**Product**
A walk-in hunting blind that stands outdoors for a whole season, with a door and windows. It hides one or two hunters, on the ground or on a tower.

**Why**
Light pop-up blinds do not last a season, and wooden huts are too heavy to carry in. Buyers want something between the two.

**Market**
- 1,500 a year.
- Middle price. Cost matters, but not at the expense of a season's service.

**Room and use**
- Two people sit side by side: at least 1.1 m clear between opposite walls at any height, and 2.0 m headroom in the middle.
- On three sides, a shooting slot at least 0.9 m wide that can be set anywhere from 1.05 to 1.55 m above the ground.
- A view to the front with the door shut.
- Doorway at least 0.55 m wide and 1.5 m high, clear. The door opens 90° or more and is worked in gloves from both sides.

**Loads and weather**
- 600 N of snow spread over the roof.
- Wind of 20 m/s when anchored.
- 100 N pull on the handle of the shut door.
- Rain, sun and frost for a season.
- Covering flame-retardant to CPAI-84, as hunters use heaters.

**Where it stands**
- Soft ground, or a tower deck 1.8 m square that takes M10 bolts.

**Carrying and erecting**
- At most 60 kg in all; no packed piece longer than 1.6 m.
- Two people put it up in half a day with common hand tools.

## Design

## What the brief asks of the structure

Wind sets the frame. At 20 m/s the pressure is 0.6 × 20² = 240 Pa. On a side about 1.47 m wide and 2.28 m high that is 800 N, taking a drag factor of 1. Snow sets the roof. The 1.6 m packing limit decides where the frame comes apart, and the 60 kg limit decides the skin.

## Decisions

**1. Cloth over a steel frame.** Boarding is stiffer and quieter. But walls and roof come to about 14 m², and even 6 mm plywood at 3.3 kg/m² weighs 46 kg. With 22 kg of frame tube that is 68 kg, over the limit. A sprung pop-up shell is lighter, but gives no straight jamb for a door and no feet to bolt to a deck. I choose coated polyester, flame-retardant, strapped over square tube, and allow 1 mm for it in every fit.

**2. A square plan, 1,468 mm over the corner hubs.** It stands well inside the 1.8 m deck. Each foot is a 90 mm plate, 3 mm thick, with two 11 mm holes for M10 bolts. On soft ground, four bought corkscrew stakes are strapped to the middle rails.

**3. Frame of 19 × 1.2 mm square tube in S355.** If six posts share the wind, each takes 134 N. Over half a 780 mm lower post that is 52 N·m, and on a section modulus of 440 mm³ it gives 119 MPa. Tube of 25 mm would be stiffer, but adds about 7.5 kg over 34 m before its larger hubs.

**4. Sockets and snap buttons.** Whole posts would be about 1.86 m long, so they split at the middle rail, 805 mm up. Poles slide into welded hubs of 22 × 1.2 mm tube, whose bore leaves 0.6 mm, or 0.32 mm once both faces carry 70 µm of powder. The tubes' tolerances and the hub tube's inner weld seam come off that too, and must be settled with the tube maker. Sprung buttons lock the joints. Bolts would be tighter, but the 51 buttons would become 51 more bolts to fit in a field. The front ends of the middle side rails are the exception: they lie in open brackets and are bolted.

**5. A barrel roof on four bows.** A flat roof at the 1,900 mm top rails would hold water and miss the headroom. Bows of 19 × 1.2 mm round tube rise to a ridge and overhang both side walls. A whole bow is 1.62 m wide, so each is two halves on a spigot. An inner bow takes about a third of the snow, 194 N. As a plain beam between its tabs it sees 97 N × (0.723 − 0.405 m) = 31 N·m. If the spigot alone carries that at its bolt hole, the 16 × 1.2 mm tube of the window poles would keep 96 mm³ there and see 323 MPa against a yield of 355. The female half shares the load there, but the margin is thin. Snow over people's heads asks for about 1.5 against yield, so the bows' spigots are of 16 × 2.5 mm tube: that leaves 143 mm³ at the hole, and 217 MPa.

**6. Walls pulled tight from inside.** The cloth is anchored on the base rail, runs up outside, folds over the top rail and ends in a sleeve. A pole in that sleeve is drawn down by straps with cam buckles, which the buyer can retighten when the cloth stretches. Lacing would need many eyelets and leave gaps. I allow 150 N a strap. A side top rail then carries 36 N·m from the cloth and 45 N·m from the two inner bows: 81 N·m, or 184 MPa.

**7. Two panels to a window.** A single roll-up panel opens only from one edge. Here one panel rises from a cross pole and the other hangs from the tension pole. Cuffs hold their free edges at any height on two upright poles, so the slot can sit anywhere between. The opening is 1,044 mm wide, and the 1,150 mm panels lap it by 53 mm a side.

**8. A framed door, so far modelled to swing outward.** A zipped flap is cheaper, but needs two hands and freezes. The door turns on a 6 mm pin in the threshold and an M6 bolt through the head rail, with 6 mm nylon spacers above and below. It is 1.85 m tall, so its frame comes apart into an upper frame and two lower L-shaped ones. A webbing stay stops it at 110°. A clear pane, showing 210 × 315 mm, gives the front view.

**9. A quarter-turn latch without a spring.** A 3 mm plate on the handle's spindle swings behind the jamb and laps it by 16 mm. Nylon washers, set by a nut, hold it by friction. From inside, the plate is the lever. With 100 N bearing right at its tip, 65 mm out, the plate sees 6.5 N·m at its keyed hole. There 27 mm³ is left, so the stress is 241 MPa in S355. The core of the spindle's M8 thread, 26.5 mm³, sees about as much. The jamb's stop plate is in two lengths, which leaves the latch its place.

## Making 1,500 a year

- **Poles and rails:** sawn from stock tube, drilled in a jig, powder coated.
- **Hubs and door frames:** MIG welded in fixtures, then coated.
- **Bows:** roll bent, tips flattened and drilled.
- **Foot plates, roof tabs, hooks, end tabs and tab clamps:** blanked and pierced, as each runs to 6,000 a year or more.
- **Latch plate, rail brackets and stops:** laser cut, as they run to 3,000 at most. Bends are made on the brake or in simple dies.
- **Handle:** a bent rod loop welded to a turned spindle with two milled flats.
- **Cloth:** large panels cut on a CNC table; webbing and tape hot cut. All are sewn.
- **Bought:** snap buttons, cam buckles, nylon washers and spacers, plugs, rivets, weld studs, stakes and standard fasteners.

## Putting it up

1. Slide the wall sleeves and buckle straps onto the base rails, then close the base. They cannot pass the corner hubs later.
2. Stand the lower posts, add the middle hubs and rails, and stake or bolt the blind down. Then add the upper posts and the top ring.
3. Raise the walls, fit the tension poles and upright poles, and pull the straps. Close the corners on hook-and-loop tape.
4. Bolt the bows and purlins together, bolt the roof to its eight tabs, and strap down the cover.
5. Set the door on its pin; fit the upper spacer, bolt, stay, handle and latch.
6. Tie in the windows.

## Check against the brief

| Target | Verdict |
|---|---|
| 1.1 m between walls | Met: 1.30 m between the rolled-up window panels |
| 2.0 m headroom | Met: 2.22 m under the ridge bolts |
| Slot 0.9 m wide, 1.05 to 1.55 m up | Met: 1.04 m wide, from about 0.9 to 1.75 m |
| Front view | Met: pane in the door |
| Doorway 0.55 × 1.5 m | Met by the outward door only: about 0.61 m wide; 1.65 m high under the open door's stay |
| Opens 90° | Met by the outward door only: 110° |
| Worked in gloves from both sides | To be tested |
| 600 N of snow | Met by calculation: 1.6 against yield in the bow spigots |
| 20 m/s, anchored | Not shown: on soft ground it may slide (see below); to be tested once that is solved |
| 100 N on the handle | Met by calculation for the outward door only: 245 MPa in the spindle's thread |
| A season outdoors | To be tested |
| CPAI-84 | To be tested; a vent for a heater's fumes is not in the model and has to be sized |
| 1.8 m deck, M10 bolts | Missed: the blind fits, at 1.64 m over the roof, and its feet take the bolts, but the door swings out past the deck's edge |
| 60 kg | Not shown: about 55 kg, but estimated, and close to the limit; the cloth's weight per m² must be fixed and the whole kit weighed |
| Pieces up to 1.6 m | Met: longest 1,422 mm |
| Common hand tools | Met: 10 and 13 mm spanners, and one for the deck's M10 bolts |
| Two people, half a day | To be tested |
| Middle price | Not costed |

**Weak spots**

- There are no diagonals. The hubs resist sway, and a coated socket 65 mm deep lets its pole tilt about 0.3°.
- At 20 m/s the wind turns the blind with 1,206 N·m: 800 N at mid-height gives 912, and lift on the arched roof, taking a factor of 0.7 over 2.4 m², adds 403 N × 0.73 m = 294. Its 540 N of weight holds back 394. Unstaked, it therefore tips at about 11 m/s, and at 20 m/s each of the two windward stakes must hold about 290 N: 812 N·m, over 1.4 m. So the instructions that go out with the blind have it anchored before the walls go up, and freed only after they come down. The 800 N also pushes it sideways, while its feet press on the ground with only about 717 N: the 137 N of weight that the lift leaves, and 580 N from the stakes, whose straps run almost straight down. Friction cannot be counted on to hold it. Pegs through the feet, or slanting straps, must be worked out against that before release.
- The roof sheds rain by laps alone; nothing is sealed. If it leaks on test, the seams must be taped.
- A shut window panel ends at 1,825 mm and the eave at 1,829 mm, so a little daylight can show.
- The latch relies on friction, and its nut will need resetting. Once slack, the plate can drop and free the door, so the inward door's latch needs a spring washer or a catch.

The gravest is another: on a tower, the door swings out past the deck's edge, and someone could go with it. It must swing inward instead, against stops that hold when someone leans on it; the latch, the stay, the clear doorway and the floor it sweeps, where two seats and a heater must not block the way out, then have to be worked out anew.

I have not yet put the inward door into the model that follows, and it holds up the blind's release.

design.py (build123d, millimetres) builds the pieces and their assembly, and ends with product, the parts list, where each made piece names the folder of its shop programs. Its other words: bodies: what moves as one, the first standing still; joins: how the copies of a body hold; joints: a tree, each at 0 in the pose drawn; after: joints that move first; holds_by: the pair that keeps a setting, or hand, or load; stops: copies that meet at the end of a range; order: each copy with the way it comes from, and how far; show: about six seconds of the product at work; beside: lies by the product; slings: cloth or cord fast to two bodies; bends: pressed aside as the other moves; carries: the load of its use; yearly: how many are made in a year; spec: the ratings, loads, sizes and flows of such a product. Part 1 of 2:

FILE: design.py
"""Permanent hunting ground blind: coated polyester strapped over a knock-down frame of steel tube."""
import math
from collections import defaultdict

from build123d import *


# Stock. A tube is (across, wall, square)
POLE, HUB, ROUND, SPIGOT = 19, 22, 19, 16
POLE_TUBE, HUB_TUBE = (POLE, 1.2, True), (HUB, 1.2, True)
ROOF_TUBE, TENSION_TUBE, SMALL_TUBE = (ROUND, 1.2, False), (ROUND, 1, False), (SPIGOT, 1.2, False)
BOW_SPIGOT_TUBE = (SPIGOT, 2.5, False)  # thick, as it carries the snow past its bolt hole
POLE_R = 2 * POLE_TUBE[1]  # a square tube's corners are rounded by two walls
POLE_FLAT = POLE / 2 - POLE_R
PLAY = (HUB - POLE) / 2 - HUB_TUBE[1]  # on each side of a pole or spigot; one that is welded in lies against a wall
THIN, STRIP, THICK, WEBBING = 1.5, 2, 3, 25  # steel sheet, strip and plate, width of the straps
CLOTH = 1  # for webbing, and for flame-retardant, PU-coated polyester that is really half as thick
FIT = 0.8  # of a bent piece over a tube, before both are coated
BOLT, BOLT_HEAD, BOLT_HOLE, RIVET_HOLE, BUTTON_HOLE, SOCKET_HOLE, VENT = 6, 4, 6.6, 4.2, 6.3, 6.8, 3

# Frame, to the middle of its tubes
HALF, MID_Z = 723, 805  # corner posts, middle rails
JAMB_X, TOP_Z, BASE_Z = 360, 1900, THICK + HUB / 2
SOCKET, LONG_SOCKET, END_GAP = 65, 160, 1  # depths, and a pole's gap to the floor of its socket
BUTTON = 40  # from the floor of a socket to its snap button
CATCH = BUTTON + 0.25  # and to its hole, whose play lies toward the mouth, so that a pole that is right home still snaps in
FOOT, FOOT_HOLE, FOOT_HOLE_AT = 90, 11, 70
BRACKET, BRACKET_HEIGHT, BRACKET_BOLT = 45, POLE + 2 * THIN + FIT, 25
FLOOR_X, EDGE_X = HALF - HUB / 2, HALF + HUB / 2  # inner and outer faces of the corner hubs
RAIL = 2 * (FLOOR_X - END_GAP)
RAIL_BUTTONS = (BUTTON - END_GAP, RAIL - BUTTON + END_GAP)
DOOR_BUTTONS = tuple(RAIL / 2 + s * (JAMB_X + HUB / 2 + BUTTON) for s in (-1, 1))
POST_Z = BASE_Z + HUB / 2
LOWER_POST, UPPER_POST = MID_Z - POST_Z, TOP_Z - HUB / 2 - MID_Z

# Door
DOOR_WIDTH, DOOR_GAP, STILE_X, FLAP_X = 678, 2, 300, 390
PANE, PANE_Z = (210, 315), 1250
PIVOT_X, PIVOT_RING, SPACER, PIVOT_WASHER, DOOR_SWING = -328, (7.1, 19), 6, 2.5, 110
PIN, PIN_HOLE, PIN_LENGTH = 6, 6.1, 30  # the door's lower pivot
DOOR_JOINT, FOOT_JOINT, UPPER_BAR_Z = 759, (SOCKET - HUB) / 2, 1610  # joints of the stiles and of the bottom bar
DOOR_STRAP_X, DOOR_SLEEVE = 215, (55, 195)  # the straps are out of the latch's reach
STOP_WIDTH, LOWER_STOP, UPPER_STOP, HEAD_STOP, RIVET_END = 70, (100, 680), (880, 1810), (0, 280), 30
STAY_X, STAY_WASHER = -40, (6.4, 18, 1.6)  # a strap stops the door before its stile can lever on the jamb
STAY = math.hypot(2 * (STAY_X - PIVOT_X) * math.sin(math.radians(DOOR_SWING / 2)), TOP_Z - UPPER_BAR_Z)
DOOR_LOW, DOOR_TOP = BASE_Z + POLE + SPACER, TOP_Z - POLE - SPACER
DOOR_LEFT, DOOR_RIGHT = PIVOT_X - POLE / 2, STILE_X + POLE / 2
LOWER_STILE, HINGE_BAR = DOOR_JOINT - END_GAP - DOOR_LOW - POLE / 2, FOOT_JOINT - END_GAP - DOOR_LEFT

# Handle and latch
LOOP_LENGTH, LOOP_HEIGHT, LOOP_ROD, SHANK, SHANK_LENGTH, HANDLE_WASHER = 108, 24, 6, 12, 48, (8.5, 28, 4)
SPINDLE, SPINDLE_PITCH, SPINDLE_LENGTH, SPINDLE_THREAD, M8_NUT = 8, 1.25, 50, 27, 6.8  # M8 for ISO 4032 and 10511 nuts
SPINDLE_FLATS, FLATS_LENGTH, SPINDLE_HOLE = 6.5, 19, 8.5
KEY_FIT = 0.5  # of the latch plate over the spindle, before the plate is coated
LATCH_REACH, LATCH_WIDTH, LATCH_CRANK, LATCH_PLAY = 65, 25, (13, 36), 1.5

# Walls, each in its own frame: x along it, y inward from the middle of the posts
OPENING, CORNER_LAP = 1044, 42
FACE = -(HUB + CLOTH) / 2  # middle of the cloth, which lies on the hubs
HEM_Z, FOLD_Z = BASE_Z - POLE / 2 + CLOTH, TOP_Z + HUB / 2 - 2 * HUB_TUBE[1]
LAP, STRAP_LAP, SEAM, EASE = 20, 40, CLOTH + 0.1, 3  # laps of cloth and of loaded webbing, the step from layer to layer, the radius of a soft fold
NECK, BAR_NECK = 22, 40  # from a round pole and from a square bar to the seam of its sleeve
FOLD_X, SLOT, SILL_DROP, HUB_GAP = 660, WEBBING + 4, 55, 4  # top folds, gaps for straps, sill flap, cloth to hub

# Tensioning
WALL_POLE, DOOR_POLE, FRONT_POLE = 1330, 582, 312
FRAME_Y, FRAME_HALF, TENSION_Z = (POLE + ROUND) / 2, 600, 1850  # the square of poles behind an opening
HOOKED_POLE, STRAP_BOLT_Z, HOOK_LAP, END_TAB = (600, 1820), 618, 30, 60
STUD_OFFSET, STUD_HOLE, CLAMP_GAP = 24, 8, 0.5  # the nut draws a tab clamp's foot toward the rail
BUCKLE_Z, BUCKLE_BAR, STRAP_TAIL, STRAP_NECK = 240, 2, 100, 14
STRAP_Y, FRONT_X = FRAME_Y - (BOLT + CLOTH) / 2, (JAMB_X + HALF) / 2
DOOR_TENSION_Z, FRONT_TENSION_Z = TENSION_Z - POLE - SPACER, TENSION_Z - 2 * (POLE + SPACER)  # one length of strap serves both

# Windows, from the middle of their square of poles: fast edge up, free edge down, sleeve or roll toward +y
WINDOW, WINDOW_Y, EDGE_TIE, SIDE_TIE = 1150, 4, 300, 500
ROLL_Z, ROLL_TURNS, ROLL_PITCH, ROLL_POLE = 526, 10, 1.6, 1250  # the upper panel's roll
CINCH, CUFF_FLAT = 0.2, 10  # how far cloth is pulled into a pole; where a cuff is sewn on
CUFF_Y = ROUND / 2 - CINCH + CLOTH
WINDOW_Z, CROSS_Z = TENSION_Z - FRAME_HALF, TENSION_Z - 2 * FRAME_HALF
PANEL_Y, SLEEVE_SEAM = WINDOW_Y + CLOTH / 2, WEBBING - SIDE_TIE
SLEEVE = (PANEL_Y + (CLOTH + SPIGOT) / 2, SPIGOT / 2 + CLOTH - WINDOW / 2)
ROLL_RADIUS = SPIGOT / 2 - CINCH + (ROLL_TURNS - 0.5) * ROLL_PITCH
ROLL = (PANEL_Y + CLOTH / 2 + ROLL_RADIUS, ROLL_Z)
ROLL_CORE = (ROLL[0] + ROLL_PITCH / 2, ROLL_Z + 1.2 * CLOTH)
WINDOW_DROP = WINDOW_Z + SIDE_TIE - MID_Z - (POLE + WEBBING) / 2  # until the lower panel's cuffs meet the middle rail
ROLL_DROP = WINDOW_DROP + ROLL_Z - SIDE_TIE - WEBBING  # until the upper panel's cuffs meet those

# Roof: each half bow runs level from the ridge, round an arc, and straight to its flattened tip
RIDGE_Z, CROWN, BOW_RADIUS, BOW_ANGLE, BOW_TAIL, CROWN_RADIUS = 2266, 45, 895, 54.5, 64, 1060
BOW_FLAT, TIP_HOLE, BOW_JOINT, TAB_WIDTH = 24, 10, 12, 16
PURLIN, PURLIN_BUTTON, PURLIN_HOLE, SPIGOT_LENGTH, WELD_GAP = 730, 30, 6.5, 110, 2
ROOF_STRAPS = (-450, 0, 450)
END_BOW = HALF - (THICK + ROUND) / 2
BOWS = [END_BOW * k / 3 for k in (-3, -1, 1, 3)]
ARC_Z = RIDGE_Z - BOW_RADIUS
ARC_END = Pos(CROWN, 0, ARC_Z) * Rot(0, BOW_ANGLE, 0) * Pos(0, 0, BOW_RADIUS)  # x down the slope, z outward
EAVE_BOLT = ARC_END * Pos(BOW_TAIL - TIP_HOLE, 0, ROOF_TUBE[1])
EAVE_PURLIN = EAVE_BOLT * Pos(0, 0, -2 * ROOF_TUBE[1] - ROUND / 2)
TIP = (ARC_END * Pos(BOW_TAIL, 0, 0)).position
EAVE_Z, ROOF_HALF = TIP.Z - ROUND / 2, EDGE_X + 2 * CLOTH
TAB_BOLT_Z = ARC_Z + math.sqrt(BOW_RADIUS**2 - (HALF - CROWN) ** 2)

# Anchoring
STAKE_ROD, STAKE_COIL, STAKE_PITCH, STAKE_TURNS, STAKE_SHANK, STAKE_EYE = 8, 40, 60, 4, 100, 60
KIT_X, KIT_Y = 540, 60  # where the stakes lie

SIDES = (-1, 1)
X, Y, Z = Vector(1, 0, 0), Vector(0, 1, 0), Vector(0, 0, 1)
UP, DOWN = (Align.CENTER, Align.CENTER, Align.MIN), (Align.CENTER, Align.CENTER, Align.MAX)



def tube(stock, length, *rows):
    """A cut length with rows of holes."""
    size, wall, square = stock
    with BuildPart() as part:
        with BuildSketch(Plane.YZ):
            if square:
                RectangleRounded(size, size, 2 * wall)
                RectangleRounded(size - 2 * wall, size - 2 * wall, wall, mode=Mode.SUBTRACT)
            else:
                Circle(size / 2)
                Circle(size / 2 - wall, mode=Mode.SUBTRACT)
        extrude(amount=length)
        for d, places, turn, through in rows:
            with Locations(*[Location((x, 0, 0), (turn, 0, 0)) for x in places]):
                Cylinder(d / 2, 2 * size, align=Align.CENTER if through else UP, mode=Mode.SUBTRACT)
    return part.part


def holes(d, *places, turn=0, through=False):
    """In the top wall, or in the wall that lies so many degrees round from it."""
    return d, places, turn, through


def rivet_row(start, end):
    return start + RIVET_END, (start + end) / 2, end - RIVET_END


def make_socket():
    return tube(HUB_TUBE, SOCKET, holes(SOCKET_HOLE, CATCH))


def make_sleeve():
    return tube(HUB_TUBE, HUB + SOCKET, holes(SOCKET_HOLE, HUB + CATCH))


def make_long_socket():
    return tube(HUB_TUBE, LONG_SOCKET, holes(SOCKET_HOLE, CATCH))


def make_long_sleeve():
    return tube(HUB_TUBE, HUB + LONG_SOCKET, holes(SOCKET_HOLE, HUB + CATCH))


def make_post_sleeve():
    return tube(HUB_TUBE, 2 * SOCKET, holes(SOCKET_HOLE, SOCKET - CATCH, SOCKET + CATCH))


def make_hub_bar():
    return tube(POLE_TUBE, HALF - JAMB_X - HUB, holes(VENT, HUB, turn=180))


def make_rail():
    return tube(POLE_TUBE, RAIL, holes(BUTTON_HOLE, *RAIL_BUTTONS))


def make_threshold():
    return tube(POLE_TUBE, RAIL, holes(BUTTON_HOLE, *RAIL_BUTTONS, *DOOR_BUTTONS), holes(PIN_HOLE, RAIL / 2 + PIVOT_X, turn=90, through=True))


def make_head_rail():
    return tube(POLE_TUBE, RAIL, holes(BUTTON_HOLE, *RAIL_BUTTONS, *DOOR_BUTTONS), holes(BOLT_HOLE, RAIL / 2 + PIVOT_X, turn=90, through=True),
                holes(RIVET_HOLE, *[RAIL / 2 + x for x in rivet_row(*HEAD_STOP)], turn=90))


def make_middle_side_rail():
    return tube(POLE_TUBE, RAIL, holes(BUTTON_HOLE, RAIL_BUTTONS[0]), holes(BOLT_HOLE, RAIL + END_GAP - BRACKET_BOLT, turn=90, through=True))


def post(length, *rows):
    return tube(POLE_TUBE, length, holes(BUTTON_HOLE, BUTTON, length - BUTTON), *rows)


def make_lower_post():
    return post(LOWER_POST)


def make_upper_post():
    return post(UPPER_POST)


def make_lower_jamb():
    return post(LOWER_POST, holes(RIVET_HOLE, *[z - POST_Z for z in rivet_row(*LOWER_STOP)]))


def make_upper_jamb():
    return post(UPPER_POST, holes(RIVET_HOLE, *[z - MID_Z for z in rivet_row(*UPPER_STOP)]))


def make_door_top_bar():
    return tube(POLE_TUBE, DOOR_RIGHT - DOOR_LEFT, holes(BOLT_HOLE, POLE / 2, through=True))


def make_hinge_stile():
    return tube(POLE_TUBE, DOOR_TOP - POLE / 2 - DOOR_JOINT)


def make_latch_stile():
    return tube(POLE_TUBE, DOOR_TOP - POLE / 2 - DOOR_JOINT, holes(SPINDLE_HOLE, MID_Z - DOOR_JOINT, through=True))


def make_door_crossbar():
    return tube(POLE_TUBE, 2 * STILE_X - POLE, holes(VENT, HUB, turn=180))


def make_lower_stile():
    return tube(POLE_TUBE, LOWER_STILE, holes(BUTTON_HOLE, LOWER_STILE + END_GAP - BUTTON))


def make_hinge_bottom_bar():
    return tube(POLE_TUBE, HINGE_BAR, holes(BUTTON_HOLE, HINGE_BAR + END_GAP - BUTTON), holes(BOLT_HOLE, POLE / 2, turn=-90))


def make_latch_bottom_bar():
    return tube(POLE_TUBE, DOOR_RIGHT - FOOT_JOINT)


def make_wall_tension_pole():
    return tube(TENSION_TUBE, WALL_POLE, holes(BOLT_HOLE, WALL_POLE / 2 - FRAME_HALF, WALL_POLE / 2 + FRAME_HALF, through=True))


def make_door_tension_pole():
    return tube(TENSION_TUBE, DOOR_POLE)


def make_front_tension_pole():
    return tube(TENSION_TUBE, FRONT_POLE)


def make_hooked_pole():
    foot, head = HOOKED_POLE
    return tube(TENSION_TUBE, head - foot, holes(BOLT_HOLE, CROSS_Z - foot, through=True), holes(BOLT_HOLE, STRAP_BOLT_Z - foot, turn=90, through=True))


def make_cross_pole():
    return tube(TENSION_TUBE, 2 * (FRAME_HALF - END_GAP) - ROUND)


def make_window_pole():
    return tube(SMALL_TUBE, WINDOW)


def make_roll_pole():
    return tube(SMALL_TUBE, ROLL_POLE)


def make_half_purlin():
    """Both halves alike: the hole underneath, near the joint, takes the button in one and a plug weld in the other."""
    return tube(ROOF_TUBE, PURLIN, holes(BOLT_HOLE, *[y - WELD_GAP / 2 for y in BOWS[2:]], through=True),
                holes(PURLIN_HOLE, PURLIN_BUTTON - WELD_GAP / 2, turn=180))


def make_purlin_spigot():
    return tube(SMALL_TUBE, SPIGOT_LENGTH, holes(BUTTON_HOLE, SPIGOT_LENGTH / 2 + PURLIN_BUTTON))


def make_bow_spigot():
    return tube(BOW_SPIGOT_TUBE, SPIGOT_LENGTH, holes(BOLT_HOLE, SPIGOT_LENGTH / 2, through=True))


def half_bow(start, ridge_hole):
    """From x = start at the ridge, down to the eave at +x."""
    wall, squeeze = ROOF_TUBE[1], 1.2 * ROUND
    wide, round_end = math.pi * (ROUND - wall) / 2 + wall, BOW_TAIL - BOW_FLAT - squeeze
    across = [Plane(ARC_END * Pos(x, 0, 0) * Plane.YZ.location) for x in (round_end, round_end + squeeze)]
    with BuildPart() as bow:
        with BuildLine() as path:
            level = Line((start, 0, RIDGE_Z), (CROWN, 0, RIDGE_Z))
            arc = TangentArc(level @ 1, ARC_END.position, tangent=X)
            Line(arc @ 1, across[0].origin)
        with BuildSketch(Plane(level @ 0, z_dir=X)):
            Circle(ROUND / 2)
            Circle(ROUND / 2 - wall, mode=Mode.SUBTRACT)
        sweep(path=path.line)
        for inset, mode in ((0, Mode.ADD), (wall, Mode.SUBTRACT)):  # the tube closes toward the flat
            with BuildSketch(across[0]):
                Circle(ROUND / 2 - inset)
            with BuildSketch(across[1]):
                SlotOverall(wide - 2 * inset, max(2 * (wall - inset), 0.1))
            loft(mode=mode)
        with BuildSketch(across[1]):
            SlotOverall(wide, 2 * wall)
        extrude(amount=BOW_FLAT)
        with Locations(EAVE_BOLT, Location((HALF, 0, TAB_BOLT_Z), (90, 0, 0)), *[Pos(0, 0, RIDGE_Z)] * ridge_hole):
            Cylinder(BOLT_HOLE / 2, 2 * ROUND, mode=Mode.SUBTRACT)
    return bow.part


def make_female_half_bow():
    return half_bow(-BOW_JOINT, True)


def make_male_half_bow():
    return half_bow(BOW_JOINT + WELD_GAP, False)


# ---- Bent sections. A route runs from a point (u, v), round circles (u, v, inside radius; + turns left), to a point ----

def heading(a, b, t=CLOTH):
    """The direction of the straight between two stations of a route, in radians."""
    ra, rb = (p[2] + math.copysign(t / 2, p[2]) if len(p) > 2 else 0 for p in (a, b))
    return math.atan2(b[1] - a[1], b[0] - a[0]) - math.asin((rb - ra) / math.dist(a[:2], b[:2]))


def side_of(route, left, t=CLOTH):
    """The line that runs along a route, so far to the left of its middle."""
    def point(p, angle):
        off = left - (p[2] + math.copysign(t / 2, p[2]) if len(p) > 2 else 0)
        return p[0] - off * math.sin(angle), p[1] + off * math.cos(angle)

    angles = [heading(a, b, t) for a, b in zip(route, route[1:])]
    with BuildLine() as line:
        for k, angle in enumerate(angles):
            straight = Line(point(route[k], angle), point(route[k + 1], angle))
            if k + 1 < len(angles):
                TangentArc(straight @ 1, point(route[k + 1], angles[k + 1]), tangent=straight % 1)
    return Wire(line.edges())


def band(route, *spans, t=CLOTH, plane=Plane.YZ):
    """Sheet that follows a route in the plane, once for each span (from, to) square to it."""
    sides = [side_of(route, s * t / 2, t) for s in (1, -1)]
    with BuildPart() as part:
        for start, end in map(sorted, spans):
            with BuildSketch(plane.offset(start)):
                with BuildLine():
                    add(sides)
                    for k in (0, 1):
                        Line(sides[0] @ k, sides[1] @ k)
                make_face()
            extrude(amount=end - start, dir=plane.z_dir)
    return part.part


def about(middle, width):
    return middle - width / 2, middle + width / 2



def make_foot_plate():
    """The hub's outer corner lies at the origin; the holes take a tower's bolts."""
    with BuildPart() as plate:
        with BuildSketch():
            RectangleRounded(FOOT, FOOT, THICK, align=Align.MIN)
            with Locations((FOOT_HOLE_AT, FOOT / 2), (FOOT / 2, FOOT_HOLE_AT)):
                Circle(FOOT_HOLE / 2, mode=Mode.SUBTRACT)
        extrude(amount=THICK)
    return plate.part


def make_roof_tab():
    """Its slot suits both a hub and the thinner rail."""
    low, high = TAB_BOLT_Z - TOP_Z - HUB / 2, TAB_BOLT_Z - TOP_Z - POLE / 2
    with BuildPart() as tab:
        with BuildSketch(Plane.XZ):
            Rectangle(TAB_WIDTH, high, align=(Align.CENTER, Align.MIN))
            with Locations((0, high)):
                Circle(TAB_WIDTH / 2)
            SlotCenterPoint((0, (low + high) / 2), (0, high), BOLT_HOLE, mode=Mode.SUBTRACT)
        extrude(amount=THICK / 2, both=True)
    return tab.part


def make_rail_bracket():
    """A channel, open toward +y."""
    jaw, back = (BRACKET_HEIGHT - THIN) / 2, THIN - POLE / 2
    route = [(HUB / 2, jaw), (back, jaw - 1.5 * THIN, THIN), (back, 1.5 * THIN - jaw, THIN), (HUB / 2, -jaw)]
    with BuildPart() as bracket:
        add(band(route, about(0, BRACKET), t=THIN))
        with Locations((BRACKET_BOLT - BRACKET / 2, 0, 0)):
            Hole(BOLT_HOLE / 2)
    return bracket.part


def stop_plate(start, end):
    """Lies along x, as its jamb does, with the rivets on y = 0."""
    with BuildPart() as plate:
        with BuildSketch():
            with Locations((start, POLE / 2)):
                RectangleRounded(end - start, STOP_WIDTH, 2 * THIN, align=(Align.MIN, Align.MAX))
            with Locations(*[(x, 0) for x in rivet_row(start, end)]):
                Circle(RIVET_HOLE / 2, mode=Mode.SUBTRACT)
        extrude(amount=THIN)
    return plate.part


def make_lower_stop():
    return stop_plate(*LOWER_STOP)


def make_upper_stop():
    return stop_plate(*UPPER_STOP)


def make_head_stop():
    """An angle on top of the head rail; the door's top bar, in its cloth, shuts against the leg."""
    leg = POLE / 2 + CLOTH
    route = [(-POLE / 2, THIN / 2), (leg - THIN, -THIN, -THIN), (leg + THIN / 2, -POLE - SPACER - 8)]
    with BuildPart() as stop:
        add(band(route, HEAD_STOP, t=THIN))
        with Locations(*[(x, 0, 0) for x in rivet_row(*HEAD_STOP)]):
            Hole(RIVET_HOLE / 2)
    return stop.part


def make_hook():
    """Lies over a tension pole on the x axis; the long leg is welded to the hooked pole."""
    leg, corner = (ROUND + STRIP) / 2, ROUND / 2 - STRIP
    route = [(leg, HOOKED_POLE[1] - HOOK_LAP - TENSION_Z), (corner, corner, STRIP), (-corner - FIT, corner, STRIP), (-leg - FIT, -4)]
    with BuildPart() as hook:
        add(band(route, about(0, ROUND), t=STRIP))
        Hole(BOLT_HOLE / 2)
    return hook.part


def make_end_tab():
    with BuildPart() as tab:
        with BuildSketch():
            with Locations((-ROUND / 2, 0)):
                RectangleRounded(END_TAB, ROUND, 2 * THIN, align=(Align.MIN, Align.CENTER))
            Circle(BOLT_HOLE / 2, mode=Mode.SUBTRACT)
        extrude(amount=THIN)
    return tab.part


def make_tab_clamp():
    """A half saddle over a pole on the x axis; its foot stands just off the rail."""
    foot = (STRIP - ROUND) / 2 + CLAMP_GAP
    route = [(STUD_OFFSET + 12, foot), (ROUND / 2 + 2 * STRIP, foot + 1.5 * STRIP, -STRIP), (0, 0, ROUND / 2), (-ROUND / 2 - 2.5, 3)]
    with BuildPart() as clamp:
        add(band(route, about(0, POLE), t=STRIP))
        with Locations((0, STUD_OFFSET, 0)):
            Hole(STUD_HOLE / 2)  # clears the stud's flange
    return clamp.part

def make_latch_plate():
    """Points along y from the spindle, and is cranked down to the jamb's sleeve."""
    crank = HANDLE_WASHER[2] + M8_NUT - (HUB - POLE) / 2 - LATCH_PLAY
    route = [(-LATCH_WIDTH / 2, THICK / 2), (LATCH_CRANK[0], -THICK, -THICK), (LATCH_CRANK[1], 2 * THICK - crank, THICK), (LATCH_REACH, THICK / 2 - crank)]
    with BuildPart() as latch:
        add(band(route, about(0, LATCH_WIDTH), t=THICK))
        ends = latch.edges().filter_by(Axis.Z).group_by(Axis.Y)
        fillet(ends[0] + ends[-1], LATCH_WIDTH / 2 - 1)
        with BuildSketch():  # keyed on the spindle's flats
            Circle((SPINDLE + KEY_FIT) / 2)
            Rectangle(SPINDLE_FLATS + KEY_FIT, 2 * SPINDLE, mode=Mode.INTERSECT)
        extrude(amount=THICK, mode=Mode.SUBTRACT)
    return latch.part

# ---- Rod ----

def make_pivot_pin():
    with BuildPart() as pin:
        Cylinder(PIN / 2, PIN_LENGTH, align=UP)
    return pin.part


def make_handle_loop():
    straight, radius = (LOOP_LENGTH - LOOP_HEIGHT) / 2, (LOOP_HEIGHT - LOOP_ROD) / 2
    with BuildPart() as loop:
        with BuildLine() as path:
            first = Line((END_GAP / 2, -radius), (straight, -radius))
            right = JernArc(first @ 1, X, radius, 180)
            back = Line(right @ 1, (-straight, radius))
            left = JernArc(back @ 1, -X, radius, 180)
            Line(left @ 1, (-END_GAP / 2, -radius))
        with BuildSketch(Plane(first @ 0, z_dir=X)):
            Circle(LOOP_ROD / 2)
        sweep(path=path.line)
    return loop.part


def make_handle_spindle():
    """The shoulder is at z = 0; the M8 end points up."""
    with BuildPart() as spindle:
        Cylinder(SHANK / 2, SHANK_LENGTH, align=DOWN)
        Cylinder(SPINDLE / 2, SPINDLE_LENGTH, align=UP)
        chamfer(spindle.edges().group_by(Axis.Z)[-1], 1)
        with Locations(*[(s * (SPINDLE_FLATS + SPINDLE) / 2, 0, SPINDLE_LENGTH) for s in SIDES]):
            Box(SPINDLE, SPINDLE, FLATS_LENGTH, align=DOWN, mode=Mode.SUBTRACT)
    return spindle.part



def soft_fold(y, z, side):
    """The centre of a soft fold that lies against the line y, on the given side of it."""
    return y + side * (EASE + CLOTH / 2), z


def eye(leg, y, z, radius, up=1, lap=LAP):
    """The end of a route that comes down the line y = leg (up = -1: comes up), round a pole, and is sewn back on itself."""
    spread = [(*soft_fold(leg, z + up * NECK, -1), -EASE * up)] if y - radius - CLOTH / 2 < leg - 0.01 else []
    return spread + [(y, z, radius * up), (*soft_fold(leg + SEAM, z + up * NECK, 1), -EASE * up), (leg + SEAM, z + up * (NECK + lap))]


def round_bar(z, leg):
    """The end of a route that comes down the line y = leg, round a square bar at height z, and is sewn back on itself."""
    return [(leg + 1.5 * CLOTH, z - POLE / 2 + CLOTH, CLOTH), (POLE_FLAT, z - POLE_FLAT, POLE_R), (POLE_FLAT, z + POLE_FLAT, POLE_R),
            (*soft_fold(leg + SEAM, z + BAR_NECK, 1), -EASE), (leg + SEAM, z + BAR_NECK + LAP)]


def flat(left, right, low, high, y=FACE):
    with BuildPart() as cloth:
        with Locations(((left + right) / 2, y, low)):
            Box(abs(right - left), CLOTH, high - low, align=UP)
    return cloth.part


def base_sleeve(*spans):
    return band([(FACE, HEM_Z + LAP)] + round_bar(BASE_Z, FACE), *spans)


def top_fold(span, strap, z=TOP_Z, stock=HUB_TUBE, pole_z=TENSION_Z):
    """Over a top bar and down to a sleeve, which has gaps for hooks or straps at the given places."""
    radius = 2 * stock[1]
    corner, leg, hang = stock[0] / 2 - radius, (stock[0] + CLOTH) / 2, pole_z + NECK + LAP
    edges = sorted([*span, *[x for place in strap for x in about(place, SLOT)]])
    with BuildPart() as fold:
        add(band([(FACE, z), (FACE + CLOTH / 2 + radius, z + corner, -radius), (corner, z + corner, -radius), (leg, hang)], span))
        add(band([(leg, hang)] + eye(leg, FRAME_Y, pole_z, ROUND / 2), *zip(edges[::2], edges[1::2])))
    return fold.part


def corner_lap(s):
    """Round a corner, onto the tape on the side wall."""
    route = [(s * HALF, FACE), (s * EDGE_X, FACE + 2.5 * CLOTH, 2 * s * CLOTH), (s * (EDGE_X + 2.5 * CLOTH), FACE + CORNER_LAP)]
    return band(route, (HEM_Z, FOLD_Z), plane=Plane.XY)


def wall(half):
    """A wall with its opening, sill flap, base sleeve and two top folds."""
    sill_z = MID_Z + POLE_FLAT
    sill = [(FACE, MID_Z), (FACE + CLOTH / 2 + POLE_R, sill_z, -POLE_R), (POLE_FLAT, sill_z, -POLE_R), ((POLE + CLOTH) / 2, MID_Z - SILL_DROP)]
    with BuildPart() as cloth:
        add(flat(-half, half, HEM_Z, FOLD_Z))
        add(flat(*about(0, OPENING), sill_z, FOLD_Z), mode=Mode.SUBTRACT)
        add(band(sill, about(0, OPENING - 2 * HUB_GAP)))
        add(base_sleeve(about(0, 2 * FRAME_HALF - SLOT)))
        for s in SIDES:
            add(top_fold((s * OPENING / 2, s * FOLD_X), [s * FRAME_HALF]))
    return cloth.part


def make_side_wall():
    edge, clear = HALF + POLE_FLAT, SOCKET + HUB_GAP
    with BuildPart() as cloth:
        add(wall(edge))
        for s in SIDES:
            route = [(s * HALF, FACE), (s * edge, FACE + CLOTH / 2 + POLE_R, s * POLE_R), (s * edge, POLE_FLAT, s * POLE_R), (s * (HALF - POLE_FLAT), (POLE + CLOTH) / 2)]
            add(band(route, (POST_Z + clear, MID_Z - clear), (MID_Z + clear, MID_Z + UPPER_POST - clear), plane=Plane.XY))
    return cloth.part


def make_back_wall():
    with BuildPart() as cloth:
        add(wall(EDGE_X))
        add([corner_lap(s) for s in SIDES])
    return cloth.part


def front_panel(s):
    inner, outer = JAMB_X + HUB / 2 + SOCKET + HUB_GAP, FLOOR_X - SOCKET - HUB_GAP
    with BuildPart() as cloth:
        add(flat(DOOR_WIDTH / 2 + DOOR_GAP if s > 0 else HUB / 2 - JAMB_X, s * EDGE_X, HEM_Z, FOLD_Z))
        add(corner_lap(s))
        add(base_sleeve((s * inner, s * (FRONT_X - SLOT / 2)), (s * (FRONT_X + SLOT / 2), s * outer)))
        add(top_fold((s * (2 * FRONT_X - FOLD_X), s * FOLD_X), [s * FRONT_X], pole_z=FRONT_TENSION_Z))
    return cloth.part


def make_front_left_panel():
    return front_panel(-1)


def make_front_right_panel():
    return front_panel(1)


def make_hinge_flap():
    return flat(-FLAP_X, -DOOR_WIDTH / 2 - DOOR_GAP, HEM_Z, EAVE_Z, FACE - CLOTH)


def make_door_skin():
    with BuildPart() as skin:
        add(flat(*about(0, DOOR_WIDTH), HEM_Z, DOOR_TOP + POLE_FLAT))
        with BuildSketch(Plane.XZ):
            with Locations((0, PANE_Z)):
                Rectangle(*PANE)
            with Locations((STILE_X, MID_Z)):
                Circle(HANDLE_WASHER[1] / 2 + 0.5)
        extrude(amount=HUB, mode=Mode.SUBTRACT)
        add(top_fold(about(0, DOOR_POLE - HUB_GAP), [-DOOR_STRAP_X, DOOR_STRAP_X], DOOR_TOP, POLE_TUBE, DOOR_TENSION_Z))
    return skin.part


def make_door_pane():
    return flat(*about(0, PANE[0] + LAP), *about(0, PANE[1] + LAP), FACE + CLOTH)


def bar_loop(width):
    """Sewn to the back of the door's skin, round a bar on the x axis."""
    return band([(FACE + CLOTH, BAR_NECK + LAP)] + round_bar(0, FACE + CLOTH), about(0, width))


def make_door_sleeve():
    return bar_loop(DOOR_SLEEVE[1] - DOOR_SLEEVE[0])


def make_door_tie():  # of hook-and-loop tape, closed round a crossbar
    return bar_loop(WEBBING)


def make_lower_window_panel():
    return flat(*about(0, WINDOW), SLEEVE_SEAM, WINDOW / 2, PANEL_Y)


def make_window_sleeve():
    """Sewn along the lower panel's free edge."""
    lap = [(PANEL_Y - CLOTH, SLEEVE_SEAM + LAP), (PANEL_Y + CLOTH / 2, SLEEVE_SEAM - 1, CLOTH), (PANEL_Y - 1.5 * CLOTH, SLEEVE_SEAM - 7, -CLOTH)]
    with BuildPart() as sleeve:
        add(band(lap + eye(PANEL_Y, *SLEEVE, SPIGOT / 2), about(0, WINDOW)))
        for s in SIDES:  # tabs shut the pole in
            tab = [(s * (WINDOW / 2 - 5), PANEL_Y), (s * WINDOW / 2, PANEL_Y + 1.5 * CLOTH, s * CLOTH), (s * (WINDOW / 2 + 1.5 * CLOTH), PANEL_Y + SPIGOT)]
            add(band(tab, (SLEEVE[1] + 2, SLEEVE[1] + NECK), plane=Plane.XY))
    return sleeve.part


def make_upper_window_panel():
    """Rolled up on its pole, half a turn at a time."""
    coils = [(*(ROLL_CORE if k % 2 else ROLL), ROLL_RADIUS - k * ROLL_PITCH / 2) for k in range(2 * ROLL_TURNS)]
    return band([(PANEL_Y, WINDOW / 2), *coils, (ROLL_CORE[0] - (SPIGOT + CLOTH) / 2 + CINCH, ROLL_Z)], about(0, WINDOW))


def make_window_tie():
    leg = CLOTH / 2 - WINDOW_Y
    route = [(leg, WINDOW / 2 - 2 * WEBBING)] + eye(leg, 0, FRAME_HALF, ROUND / 2 - CINCH, -1, STRAP_LAP)
    return band(route, about(0, WEBBING), plane=Plane.YZ.rotated((0, 0, 180)))


def cuff(radius, reach):
    """Pulled tight one and a half times round a pole on the z axis; it is sewn on by a flat, so far toward +y."""
    flat_side = [(s * CUFF_FLAT / 2, reach - EASE, EASE) for s in (1, -1)]
    route = [(-radius - CLOTH / 2, SEAM), (0, 0, radius), *flat_side, (0, 0, radius + SEAM), (radius + SEAM + CLOTH / 2, SEAM)]
    return band(route, about(0, WEBBING), plane=Plane.XY)


def make_window_cuff():
    return cuff(ROUND / 2 - CINCH, CUFF_Y - CLOTH)


def make_roll_tie():
    """Round the end of the roll's pole, back to back with a cuff."""
    return cuff(SPIGOT / 2 - CINCH, ROLL_CORE[0] - CUFF_Y - CLOTH)


def make_window_tab():
    """From the lower panel's sleeve to a cuff."""
    low, high, fold = PANEL_Y + CLOTH, CUFF_Y + CLOTH / 2, EASE + CLOTH / 2
    route = [(WINDOW / 2 - 2 * WEBBING, low), (WINDOW / 2 - EASE, low + fold, EASE), (FRAME_HALF - CUFF_FLAT, high - fold, -EASE), (FRAME_HALF + CUFF_FLAT / 2, high)]
    return band(route, about(0, WEBBING), plane=Plane.XY)


def make_door_stay():
    """Hangs slack behind the shut door, from a stud on the head rail to one on the upper crossbar; its ends are doubled."""
    leg, clear = (POLE + CLOTH) / 2, ROUND / 2 + 2 * CLOTH
    top, bottom = (eye(leg, leg + 2.5 * CLOTH, z + NECK + LAP / 2, 2 * CLOTH, -1) for z in (TOP_Z, UPPER_BAR_Z))
    bight = (FRAME_Y + clear + CLOTH / 2 - leg) / 2
    slack = [(*soft_fold(leg, TOP_Z - LAP / 2 - CLOTH, 1), EASE), (FRAME_Y, DOOR_TENSION_Z, -clear),
             (leg + bight, (TOP_Z + UPPER_BAR_Z + math.pi * bight - STAY) / 2, CLOTH / 2 - bight)]
    with BuildPart() as stay:
        add(band([(*p[:2], *[-r for r in p[2:]]) for p in top[::-1]] + slack + bottom, about(0, WEBBING)))
        with BuildSketch(Plane.XZ):
            with Locations((0, TOP_Z), (0, UPPER_BAR_Z)):
                Circle(STUD_HOLE / 2)
        extrude(amount=-FRAME_Y, mode=Mode.SUBTRACT)
    return stay.part


def make_buckle_strap():
    """One eye lies round a square bar on the x axis, the other round the buckle's bar."""
    leg = (POLE + CLOTH) / 2
    low = [(leg - SEAM, BAR_NECK + STRAP_LAP), (*soft_fold(leg - SEAM, BAR_NECK, -1), -EASE)]
    low += [(a * POLE_FLAT, b * POLE_FLAT, POLE_R) for a, b in ((-1, 1), (-1, -1), (1, -1))]
    return band(low + eye(leg, leg + BUCKLE_BAR + CLOTH / 2, BUCKLE_Z, BUCKLE_BAR, -1, STRAP_LAP), about(0, WEBBING))


def tension_strap(z, radius):
    """From its tail, up under the buckle's cam, to an eye at height z above the bar that the buckle hangs on."""
    tail = [(STRAP_Y + 5, BUCKLE_Z - STRAP_TAIL), (*soft_fold(STRAP_Y + 5, BUCKLE_Z + 6, -1), EASE), (*soft_fold(STRAP_Y, BUCKLE_Z + 18, 1), -EASE)]
    return band(tail + eye(STRAP_Y, FRAME_Y, z, radius, -1, STRAP_LAP), about(0, WEBBING))


def make_long_strap():
    return tension_strap(FRONT_TENSION_Z - BASE_Z, ROUND / 2)


def make_short_strap():
    z = STRAP_BOLT_Z - BASE_Z
    with BuildPart() as strap:
        add(tension_strap(z, BOLT / 2))
        with BuildSketch(Plane.XZ):  # the eye is narrowed to enter the hooked pole
            Polygon((STRAP_NECK / 2, z + LAP), (STRAP_NECK / 2, z - NECK - STRAP_LAP - 5), (WEBBING / 2, z - NECK - 2 * STRAP_LAP), (WEBBING / 2, z + LAP), align=None)
            mirror(about=Plane.YZ)
        extrude(amount=-2 * FRAME_Y, mode=Mode.SUBTRACT)
    return strap.part


def make_roof_strap():
    """From the cover's hem, under the eave purlin, round the top rail and back on itself."""
    purlin = EAVE_PURLIN.position
    under = (HALF - purlin.X, purlin.Z, purlin.Z - EAVE_Z - CLOTH)
    rail = [(a * POLE_FLAT, TOP_Z + b * POLE_FLAT, POLE_R) for a, b in ((1, -1), (1, 1), (-1, 1))]
    slope = Pos(*under[:2]) * Rot(0, 0, math.degrees(heading(under, (0, TOP_Z)))) * Pos(ROUND / 2, -under[2] - CLOTH / 2)
    fold = EASE + CLOTH / 2
    neck, turn, end = (tuple((slope * Pos(*p)).position)[:2] for p in ((STRAP_LAP, -fold), (STRAP_LAP, SEAM + fold), (0, SEAM)))
    return band([(HALF - TIP.X, EAVE_Z + CLOTH / 2), under, (*neck, -EASE), *rail, (*turn, -EASE), end], about(0, WEBBING))


def roof_route():
    """Hem, bow tip and arc on each side; at the ridge the cloth lies on the bolt heads."""
    half = [(EAVE_PURLIN.position.X, EAVE_Z - CLOTH / 2), (TIP.X, TIP.Z, ROUND / 2), (CROWN, ARC_Z, BOW_RADIUS + ROUND / 2)]
    return half + [(0, RIDGE_Z + ROUND / 2 + BOLT_HEAD + CLOTH - CROWN_RADIUS, CROWN_RADIUS)] + [(-p[0], *p[1:]) for p in half[::-1]]


def make_roof_cover():
    return band(roof_route(), about(0, 2 * ROOF_HALF), plane=Plane.XZ)


def gable(door):  # sewn edge to edge, without seam allowances
    outline = side_of(roof_route(), CLOTH / 2)
    with BuildPart() as cloth:
        with BuildSketch(Plane.XZ):
            with BuildLine():
                add(outline)
                Line(outline @ 0, outline @ 1)
            make_face()
            if door:
                Rectangle(DOOR_WIDTH + 2 * DOOR_GAP, DOOR_TOP + POLE / 2 + CLOTH + DOOR_GAP, align=(Align.CENTER, Align.MIN), mode=Mode.SUBTRACT)
        extrude(amount=CLOTH, dir=Y)
    return cloth.part


def make_front_gable():
    return gable(True)


def make_back_gable():
    return gable(False)



def hexagon(flats, height, bore=0):
    with BuildPart() as part:
        with BuildSketch():
            RegularPolygon(flats / 2, 6, major_radius=False)
            if bore:
                Circle(bore / 2, mode=Mode.SUBTRACT)
        extrude(amount=height)
    return part.part


def ring(bore, outside, height):
    with BuildPart() as part:
        Cylinder(outside / 2, height, align=UP)
        Hole(bore / 2)
    return part.part


def make_bolt(length):  # ISO 4017 M6
    with BuildPart() as bolt:
        add(hexagon(10, BOLT_HEAD))
        Cylinder(BOLT / 2, length, align=DOWN)
    return bolt.part


def make_flange_nut():  # DIN 6923 M6, without its teeth
    with BuildPart() as nut:
        add([hexagon(10, 6, 6), ring(6, 14.2, 1.1)])
    return nut.part


def make_locknut(d, flats, metal, height):  # ISO 7040
    with BuildPart() as nut:
        add([hexagon(flats, metal, d), ring(d, 0.9 * flats, height)])
    return nut.part


def make_weld_stud():  # ISO 13918 PT M6 x 12
    with BuildPart() as stud:
        Cylinder(3.75, 1, align=UP)
        Cylinder(3, 12, align=UP)
    return stud.part


def make_blind_rivet():  # ISO 15979, 4 x 8, as set
    grip = THIN + POLE_TUBE[1]
    with BuildPart() as rivet:
        Cone(4.2, 2.5, 1.3, align=UP)
        Cylinder(2, grip, align=DOWN)
        with Locations((0, 0, -grip)):
            Cylinder(2.9, 4, align=DOWN)
    return rivet.part


def make_snap_button(stock):
    """A V spring of 8 x 0.5 strip along -x, with a 6 mm button that stands 3.2 above its tube."""
    size, wall, square = stock
    seat = size / 2 - wall if square else math.sqrt((size / 2 - wall) ** 2 - 16)
    leaf = seat - 0.25
    route = [(5, leaf), (-5, leaf - 2.25, 2), (-31, 0, 2), (-5, 2.25 - leaf, 2), (5, -leaf)]
    with BuildPart() as clip:
        add(band(route, about(0, 8), t=0.5, plane=Plane.XZ))
        with Locations((0, 0, seat)):
            Cylinder(3, size / 2 + 3.2 - seat, align=UP)
        fillet(clip.faces().sort_by(Axis.Z)[-1].edges(), 2.4)
    return clip.part


def make_purlin_plug():
    """As fitted: its four thin ribs are moulded larger, and fold back to the tube's bore."""
    bore = ROUND / 2 - ROOF_TUBE[1]
    with BuildPart() as plug:
        Cylinder(ROUND / 2, 3, align=UP)
        fillet(plug.edges().group_by(Axis.Z)[-1], 1.2)
        Cylinder(bore - 1.2, 11, align=DOWN)
        with Locations(*[(0, 0, -2.4 * (k + 1)) for k in range(4)]):
            Cylinder(bore, 0.9, align=UP)
        Cylinder(bore - 2.4, 11, align=DOWN, mode=Mode.SUBTRACT)
    return plug.part


def make_ground_stake():
    """A corkscrew along z, with a shank and an eye."""
    top, bent = STAKE_PITCH * STAKE_TURNS, STAKE_ROD / 2 - 0.1  # coil and eye are a little thinner than the shank
    with BuildPart() as stake:
        with BuildLine():
            coil = Helix(STAKE_PITCH, top, STAKE_COIL / 2)
        with BuildSketch(Plane(coil @ 0, z_dir=coil % 0)):
            Circle(bent)
        sweep(path=coil, is_frenet=True)
        with Locations((STAKE_COIL / 2, 0, top - STAKE_ROD)):
            Cylinder(STAKE_ROD / 2, STAKE_SHANK, align=UP)
            with Locations((0, 0, STAKE_SHANK + STAKE_EYE / 2)):
                Torus(STAKE_EYE / 2, bent, rotation=(0, 90, 0))
    return stake.part


def make_cam_buckle():
    """Its bar lies on the x axis; above it the sprung cam pinches the strap on the anvil."""
    nip = STRAP_Y - POLE / 2 - CLOTH - BUCKLE_BAR
    with BuildPart() as buckle:
        with BuildSketch(Plane.YZ):
            Circle(BUCKLE_BAR)
            with Locations((nip - CLOTH / 2, 28)):
                Rectangle(4, 18, align=(Align.MAX, Align.CENTER))
            with Locations((nip + CLOTH / 2 + 5, 28)):
                Circle(5)
                with Locations((4, 9)):
                    SlotOverall(22, 3, rotation=90)
        extrude(amount=SLOT / 2 - 1, both=True)
        with BuildSketch(Plane.YZ.offset(SLOT / 2 - 1), Plane.YZ.offset(-SLOT / 2 - 1.5)):
            with Locations((6, 18)):
                RectangleRounded(18, 48, 4)
        extrude(amount=2.5)
    return buckle.part


def make_corner_tape():
    with BuildPart() as tape:
        Box(WEBBING, CLOTH, FOLD_Z - HEM_Z, align=UP)
    return tape.part


# ---- Where each copy goes, what joins it, and in which order ----

places, joins, order = defaultdict(list), [], []
poles, cloths, windows, hanging, first_buckle = {}, {}, {}, [], {}  # what later steps fasten to
WORLD = Location()
FRONT, RIGHT, BACK, LEFT = (Rot(0, 0, a) * Pos(0, -HALF, 0) for a in (0, 90, 180, 270))


def at(x, y, z, along=X, up=Z):
    return Plane((x, y, z), x_dir=along, z_dir=up).location


def put(piece, place):
    places[piece].append(place)
    return f"{piece}-{len(places[piece])}"


def place_of(copy):
    piece, _, number = copy.rpartition("-")
    return places[piece][int(number) - 1]


def all_copies():
    return [f"{piece}-{k + 1}" for piece in places for k in range(len(places[piece]))]


def join(kind, first, *others):
    joins.extend([other, first, kind] for other in others)


def step(copy, way=None, travel=100, frame=None):
    """The copy comes from a direction in its own axes, or in the frame's."""
    if way is None:
        return {"put": [copy]}
    frame = frame or place_of(copy)
    return {"put": [copy], "from": [round(v, 6) for v in (frame * Pos(way)).position - frame.position], "travel": travel}


def along(copy, other):
    return {"put": [copy], "along": other}


def tied(copy):
    return {"put": [copy], "in_place": "tied"}


def group(name, steps):
    name = f"{name} {sum(g.get('group', '').startswith(name) for g in order) + 1}"
    order.append({"group": name, "steps": steps})
    return "@" + name


def weld(base, piece, place, way=X, travel=30):
    """Puts a piece on and welds it, by MIG or with a stud gun; gives the step."""
    copy = put(piece, place)
    join("weld", base, copy)
    return step(copy, way, travel)


def last(piece):
    return f"{piece}-{len(places[piece])}"


def buttons(pole, length, *spots, piece="Snap button"):
    """Snap buttons, pushed in from the pole's nearer end; gives the steps."""
    clips = [(put(piece, place_of(pole) * Pos(x, 0, 0) * Rot(0, 0, 180 * (x < length / 2))), min(x, length - x)) for x in spots]
    join("snap", pole, *[clip for clip, _ in clips])
    return [step(clip, X, deep + 40) for clip, deep in clips]


def bolt(place, grip, piece="Bolt M6x30"):
    """A bolt down z through hollow tube: it works as a pin, and its locknut is only run up snug. Gives the steps."""
    return [step(put(piece, place), Z, 55), step(put("Locknut M6", place * Pos(0, 0, -grip) * Rot(180, 0, 0)), Z, 12)]


def stop_on(piece, place, start, end):
    """A stop plate and its rivets; gives the steps."""
    return [step(put(piece, place), Z, 40)] + [step(put("Blind rivet", place * Pos(x, 0, THIN)), Z, 10) for x in rivet_row(start, end)]

def hub(z, sx, sy, x=HALF):
    """A welded hub of the base or the top, at a corner or (x = JAMB_X) under or over a jamb."""
    up, through, beside = (-Z, "Long sleeve", "Long socket") if z == TOP_Z else (Z, "Sleeve", "Socket")
    inward = -sx if x == HALF else sx
    sleeve = put(through, at(sx * x - inward * HUB / 2, sy * HALF, z, inward * X, -sy * Y))
    steps = [step(sleeve), weld(sleeve, "Socket", at(sx * x, sy * HALF, z + up.Z * HUB / 2, up, -sy * Y))]
    if x == HALF:
        steps.append(weld(sleeve, beside, at(sx * x, sy * FLOOR_X, z, -sy * Y, -sx * X)))
        if z == TOP_Z:
            steps.append(weld(sleeve, "Roof tab", Pos(sx * x, sy * HALF, z + HUB / 2), Z))
        else:
            steps.append(weld(sleeve, "Foot plate", at(sx * EDGE_X, sy * EDGE_X, 0, -sx * X if sx == sy else -sy * Y), -Z))
            join("weld", last("Foot plate"), last("Socket"))
    return group("hub", steps)


def stay_end(z):
    return FRONT * at(STAY_X, POLE / 2, z, X, Y)

def rail(frame, z):
    """A rail with what the factory fits to it; gives its name and its group."""
    piece = "Rail" if frame is not FRONT else "Head rail" if z == TOP_Z else "Threshold"
    place, spots = at(-RAIL / 2, 0, z, X, Y), RAIL_BUTTONS
    if z == MID_Z and frame is not BACK:
        way = 1 if frame is LEFT else -1
        piece, place, spots = "Middle side rail", at(-way * RAIL / 2, 0, z, way * X, Y), RAIL_BUTTONS[:1]
    pole = put(piece, frame * place)
    steps = [step(pole)]
    if z == MID_Z:
        steps += [weld(pole, "Weld stud", frame * at(s * (FRAME_HALF + STUD_OFFSET), POLE / 2, z, X, Y), Z) for s in SIDES]
    if z == TOP_Z and frame in (LEFT, RIGHT):
        steps += [weld(pole, "Roof tab", frame * at(s * (BOWS[2] + HALF - END_BOW), 0, z + POLE / 2, Y), Z) for s in SIDES]
    if piece == "Threshold":
        steps.append(weld(pole, "Pivot pin", frame * Pos(PIVOT_X, 0, z - POLE / 2), Z, 40))
    if piece == "Head rail":
        steps.append(weld(pole, "Weld stud", stay_end(z), Z))
    if frame is FRONT:
        spots = DOOR_BUTTONS + spots
    steps += buttons(pole, RAIL, *spots)
    if piece == "Head rail":
        steps += stop_on("Head stop", frame * Pos(0, 0, z + POLE / 2), *HEAD_STOP)
    return pole, group("rail", steps)


def buckle_strap(place, bar):
    """A cam buckle on its strap, slid over a bar; gives the steps."""
    strap, buckle = put("Buckle strap", place), put("Cam buckle", place * Pos(0, POLE / 2 + CLOTH + BUCKLE_BAR, BUCKLE_Z))
    join("tie", bar, strap)
    join("tie", strap, buckle)
    hanging.append((buckle, place))
    return [along(strap, bar), along(buckle, strap)]


def pull_tight(piece, number, eye_on):
    """A strap from a pole or bolt down through a buckle; gives the step."""
    buckle, place = hanging[number]
    strap = put(piece, place)
    join("tie", eye_on, strap)
    join("clamp", strap, buckle)
    return tied(strap)


def tier(z):
    """The base or the top: four rails and six hubs; gives the steps."""
    beams = {}
    for frame, sy in ((BACK, 1), (FRONT, -1)):
        poles[z, frame], fitted = rail(frame, z)
        steps = [step(fitted)]
        if frame is FRONT:
            steps += [step(hub(z, sx, sy, JAMB_X), sx * X, 380, WORLD) for sx in SIDES]
        if z == BASE_Z:
            steps += hang_cloth(frame)
        beams[frame] = group("beam", steps + [step(hub(z, sx, sy), sx * X, 180, WORLD) for sx in SIDES])
    for frame in (RIGHT, LEFT):
        poles[z, frame], beams[frame] = rail(frame, z)
        if z == BASE_Z:
            beams[frame] = group("beam", [step(beams[frame])] + hang_cloth(frame))
    return [step(beams[BACK])] + [step(beams[frame], -Y, 180, WORLD) for frame in (RIGHT, LEFT, FRONT)]


def hang_cloth(frame):
    """Sleeves and buckle straps go over a base rail before its corner hubs; gives the steps."""
    bar = poles[BASE_Z, frame]
    names = ("Front left panel", "Front right panel") if frame is FRONT else ("Back wall",) if frame is BACK else ("Side wall",)
    cloths[frame] = [put(name, frame) for name in names]
    steps = [along(cloth, bar) for cloth in cloths[frame]]
    first_buckle[frame] = len(hanging)
    for s in SIDES:
        steps += buckle_strap(frame * Pos(s * (FRONT_X if frame is FRONT else FRAME_HALF), 0, BASE_Z), bar)
    return steps


def stand_posts(name, foot, length, stop):
    for x, sy in [(s * HALF, sy) for s in SIDES for sy in SIDES] + [(s * JAMB_X, -1) for s in SIDES]:
        pole = put(f"{name} {'jamb' if x == JAMB_X else 'post'}", at(x, sy * HALF, foot, Z, -sy * Y))
        steps = [step(pole)] + buttons(pole, length, BUTTON, length - BUTTON)
        if x == JAMB_X:
            steps += stop_on(f"{name} stop", FRONT * at(x, POLE / 2, 0, Z, Y), *stop)
        order.append(step(group("post", steps), Z, 80, WORLD))


def post_sleeve(x, sy):
    return at(x, sy * HALF, MID_Z - SOCKET, Z, -sy * Y)


def middle_tier():
    """Two corner hubs, two H hubs and three rails; gives the steps."""
    poles[MID_Z, BACK], fitted = rail(BACK, MID_Z)
    steps = [step(fitted)]
    for sx, frame in ((1, RIGHT), (-1, LEFT)):
        sleeve = put("Post sleeve", post_sleeve(sx * HALF, 1))
        corner = [step(sleeve), weld(sleeve, "Socket", at(sx * FLOOR_X, HALF, MID_Z, -sx * X, -Y)), weld(sleeve, "Socket", at(sx * HALF, FLOOR_X, MID_Z, -Y, -sx * X))]
        bar = put("Hub bar", at(sx * FLOOR_X, -HALF, MID_Z, -sx * X))
        ladder = [step(bar)] + [weld(bar, "Post sleeve", post_sleeve(sx * x, -1), Z) for x in (JAMB_X, HALF)]
        ladder.append(weld(last("Post sleeve"), "Rail bracket", at(sx * HALF, BRACKET / 2 - FLOOR_X, MID_Z, Y, sx * Z)))
        poles[MID_Z, frame], fitted = rail(frame, MID_Z)
        steps += [step(group("hub", corner), sx * X, 80, WORLD), step(fitted, -Y, 80, WORLD), step(group("hub", ladder), -Y, 60, WORLD)]
        steps += bolt(Pos(sx * HALF, BRACKET_BOLT - FLOOR_X, MID_Z + BRACKET_HEIGHT / 2), BRACKET_HEIGHT)
    return steps


def tension_pole(piece, place, length, cloth):
    """A pole, slid into the sleeves of a cloth; gives its name and the step."""
    pole = put(piece, place * Pos(-length / 2, FRAME_Y, 0))
    return pole, along(pole, cloth)


def tension_wall(frame):
    """Tension pole, hooked poles, straps, clamps and cross pole of a wall with an opening."""
    poles["tension", frame], slid = tension_pole("Wall tension pole", frame * Pos(0, 0, TENSION_Z), WALL_POLE, cloths[frame][0])
    order.append(slid)
    for k, s in enumerate(SIDES):
        line = frame * Pos(s * FRAME_HALF, FRAME_Y, 0)
        upright = poles[s, frame] = put("Hooked pole", line * at(0, 0, HOOKED_POLE[0], Z, Y))
        hooked = group("hooked pole", [step(upright), weld(upright, "Hook", line * Pos(0, 0, TENSION_Z), Z, 80)])
        order.append({"put": [hooked], "path": [[0, 0, 14], [round(v) for v in (frame * Pos(0, 80, 0)).position - frame.position]]})
        order.extend(bolt(line * Pos(0, 0, TENSION_Z + ROUND / 2 + STRIP), ROUND + STRIP))
        order.extend(bolt(line * at(-s * ROUND / 2, 0, STRAP_BOLT_Z, Z, -s * X), ROUND))
        order.append(pull_tight("Short strap", first_buckle[frame] + k, last("Bolt M6x30")))
        order.append(step(put("Tab clamp", line * at(0, 0, MID_Z, s * Z, Y)), Z, 30))
        order.append(step(put("Flange nut", line * at(s * STUD_OFFSET, STRIP + CLAMP_GAP - ROUND / 2, MID_Z, X, Y)), Z, 20))
    cross = poles["cross", frame] = put("Cross pole", frame * Pos(ROUND / 2 + END_GAP - FRAME_HALF, FRAME_Y, CROSS_Z))
    ends = [frame * at(s * FRAME_HALF, FRAME_Y + ROUND / 2, CROSS_Z, -s * X, Y) for s in SIDES]
    order.append(step(group("cross pole", [step(cross)] + [weld(cross, "End tab", end, Z) for end in ends]), Y, 60, frame))
    for end in ends:
        order.extend(bolt(end * Pos(0, 0, THIN), ROUND + THIN))


def purlin(frame):
    """Two halves on a spigot, with plugs in their ends; gives the group."""
    male, female = (put("Half purlin", frame * at(0, s * WELD_GAP / 2, 0, s * Y)) for s in SIDES)
    steps = [step(male), weld(male, "Purlin spigot", frame * at(PLAY, -SPIGOT_LENGTH / 2, 0, Y, -Z), X, 70)]
    steps += buttons(last("Purlin spigot"), SPIGOT_LENGTH, SPIGOT_LENGTH / 2 + PURLIN_BUTTON, piece="Purlin button") + [step(female, X, 70)]
    join("snap", female, last("Purlin button"))
    for s, half in zip(SIDES, (male, female)):
        steps.append(step(put("Purlin plug", frame * at(0, s * (PURLIN + WELD_GAP / 2), 0, X, s * Y)), Z, 20))
        join("press", half, last("Purlin plug"))
    return group("purlin", steps)
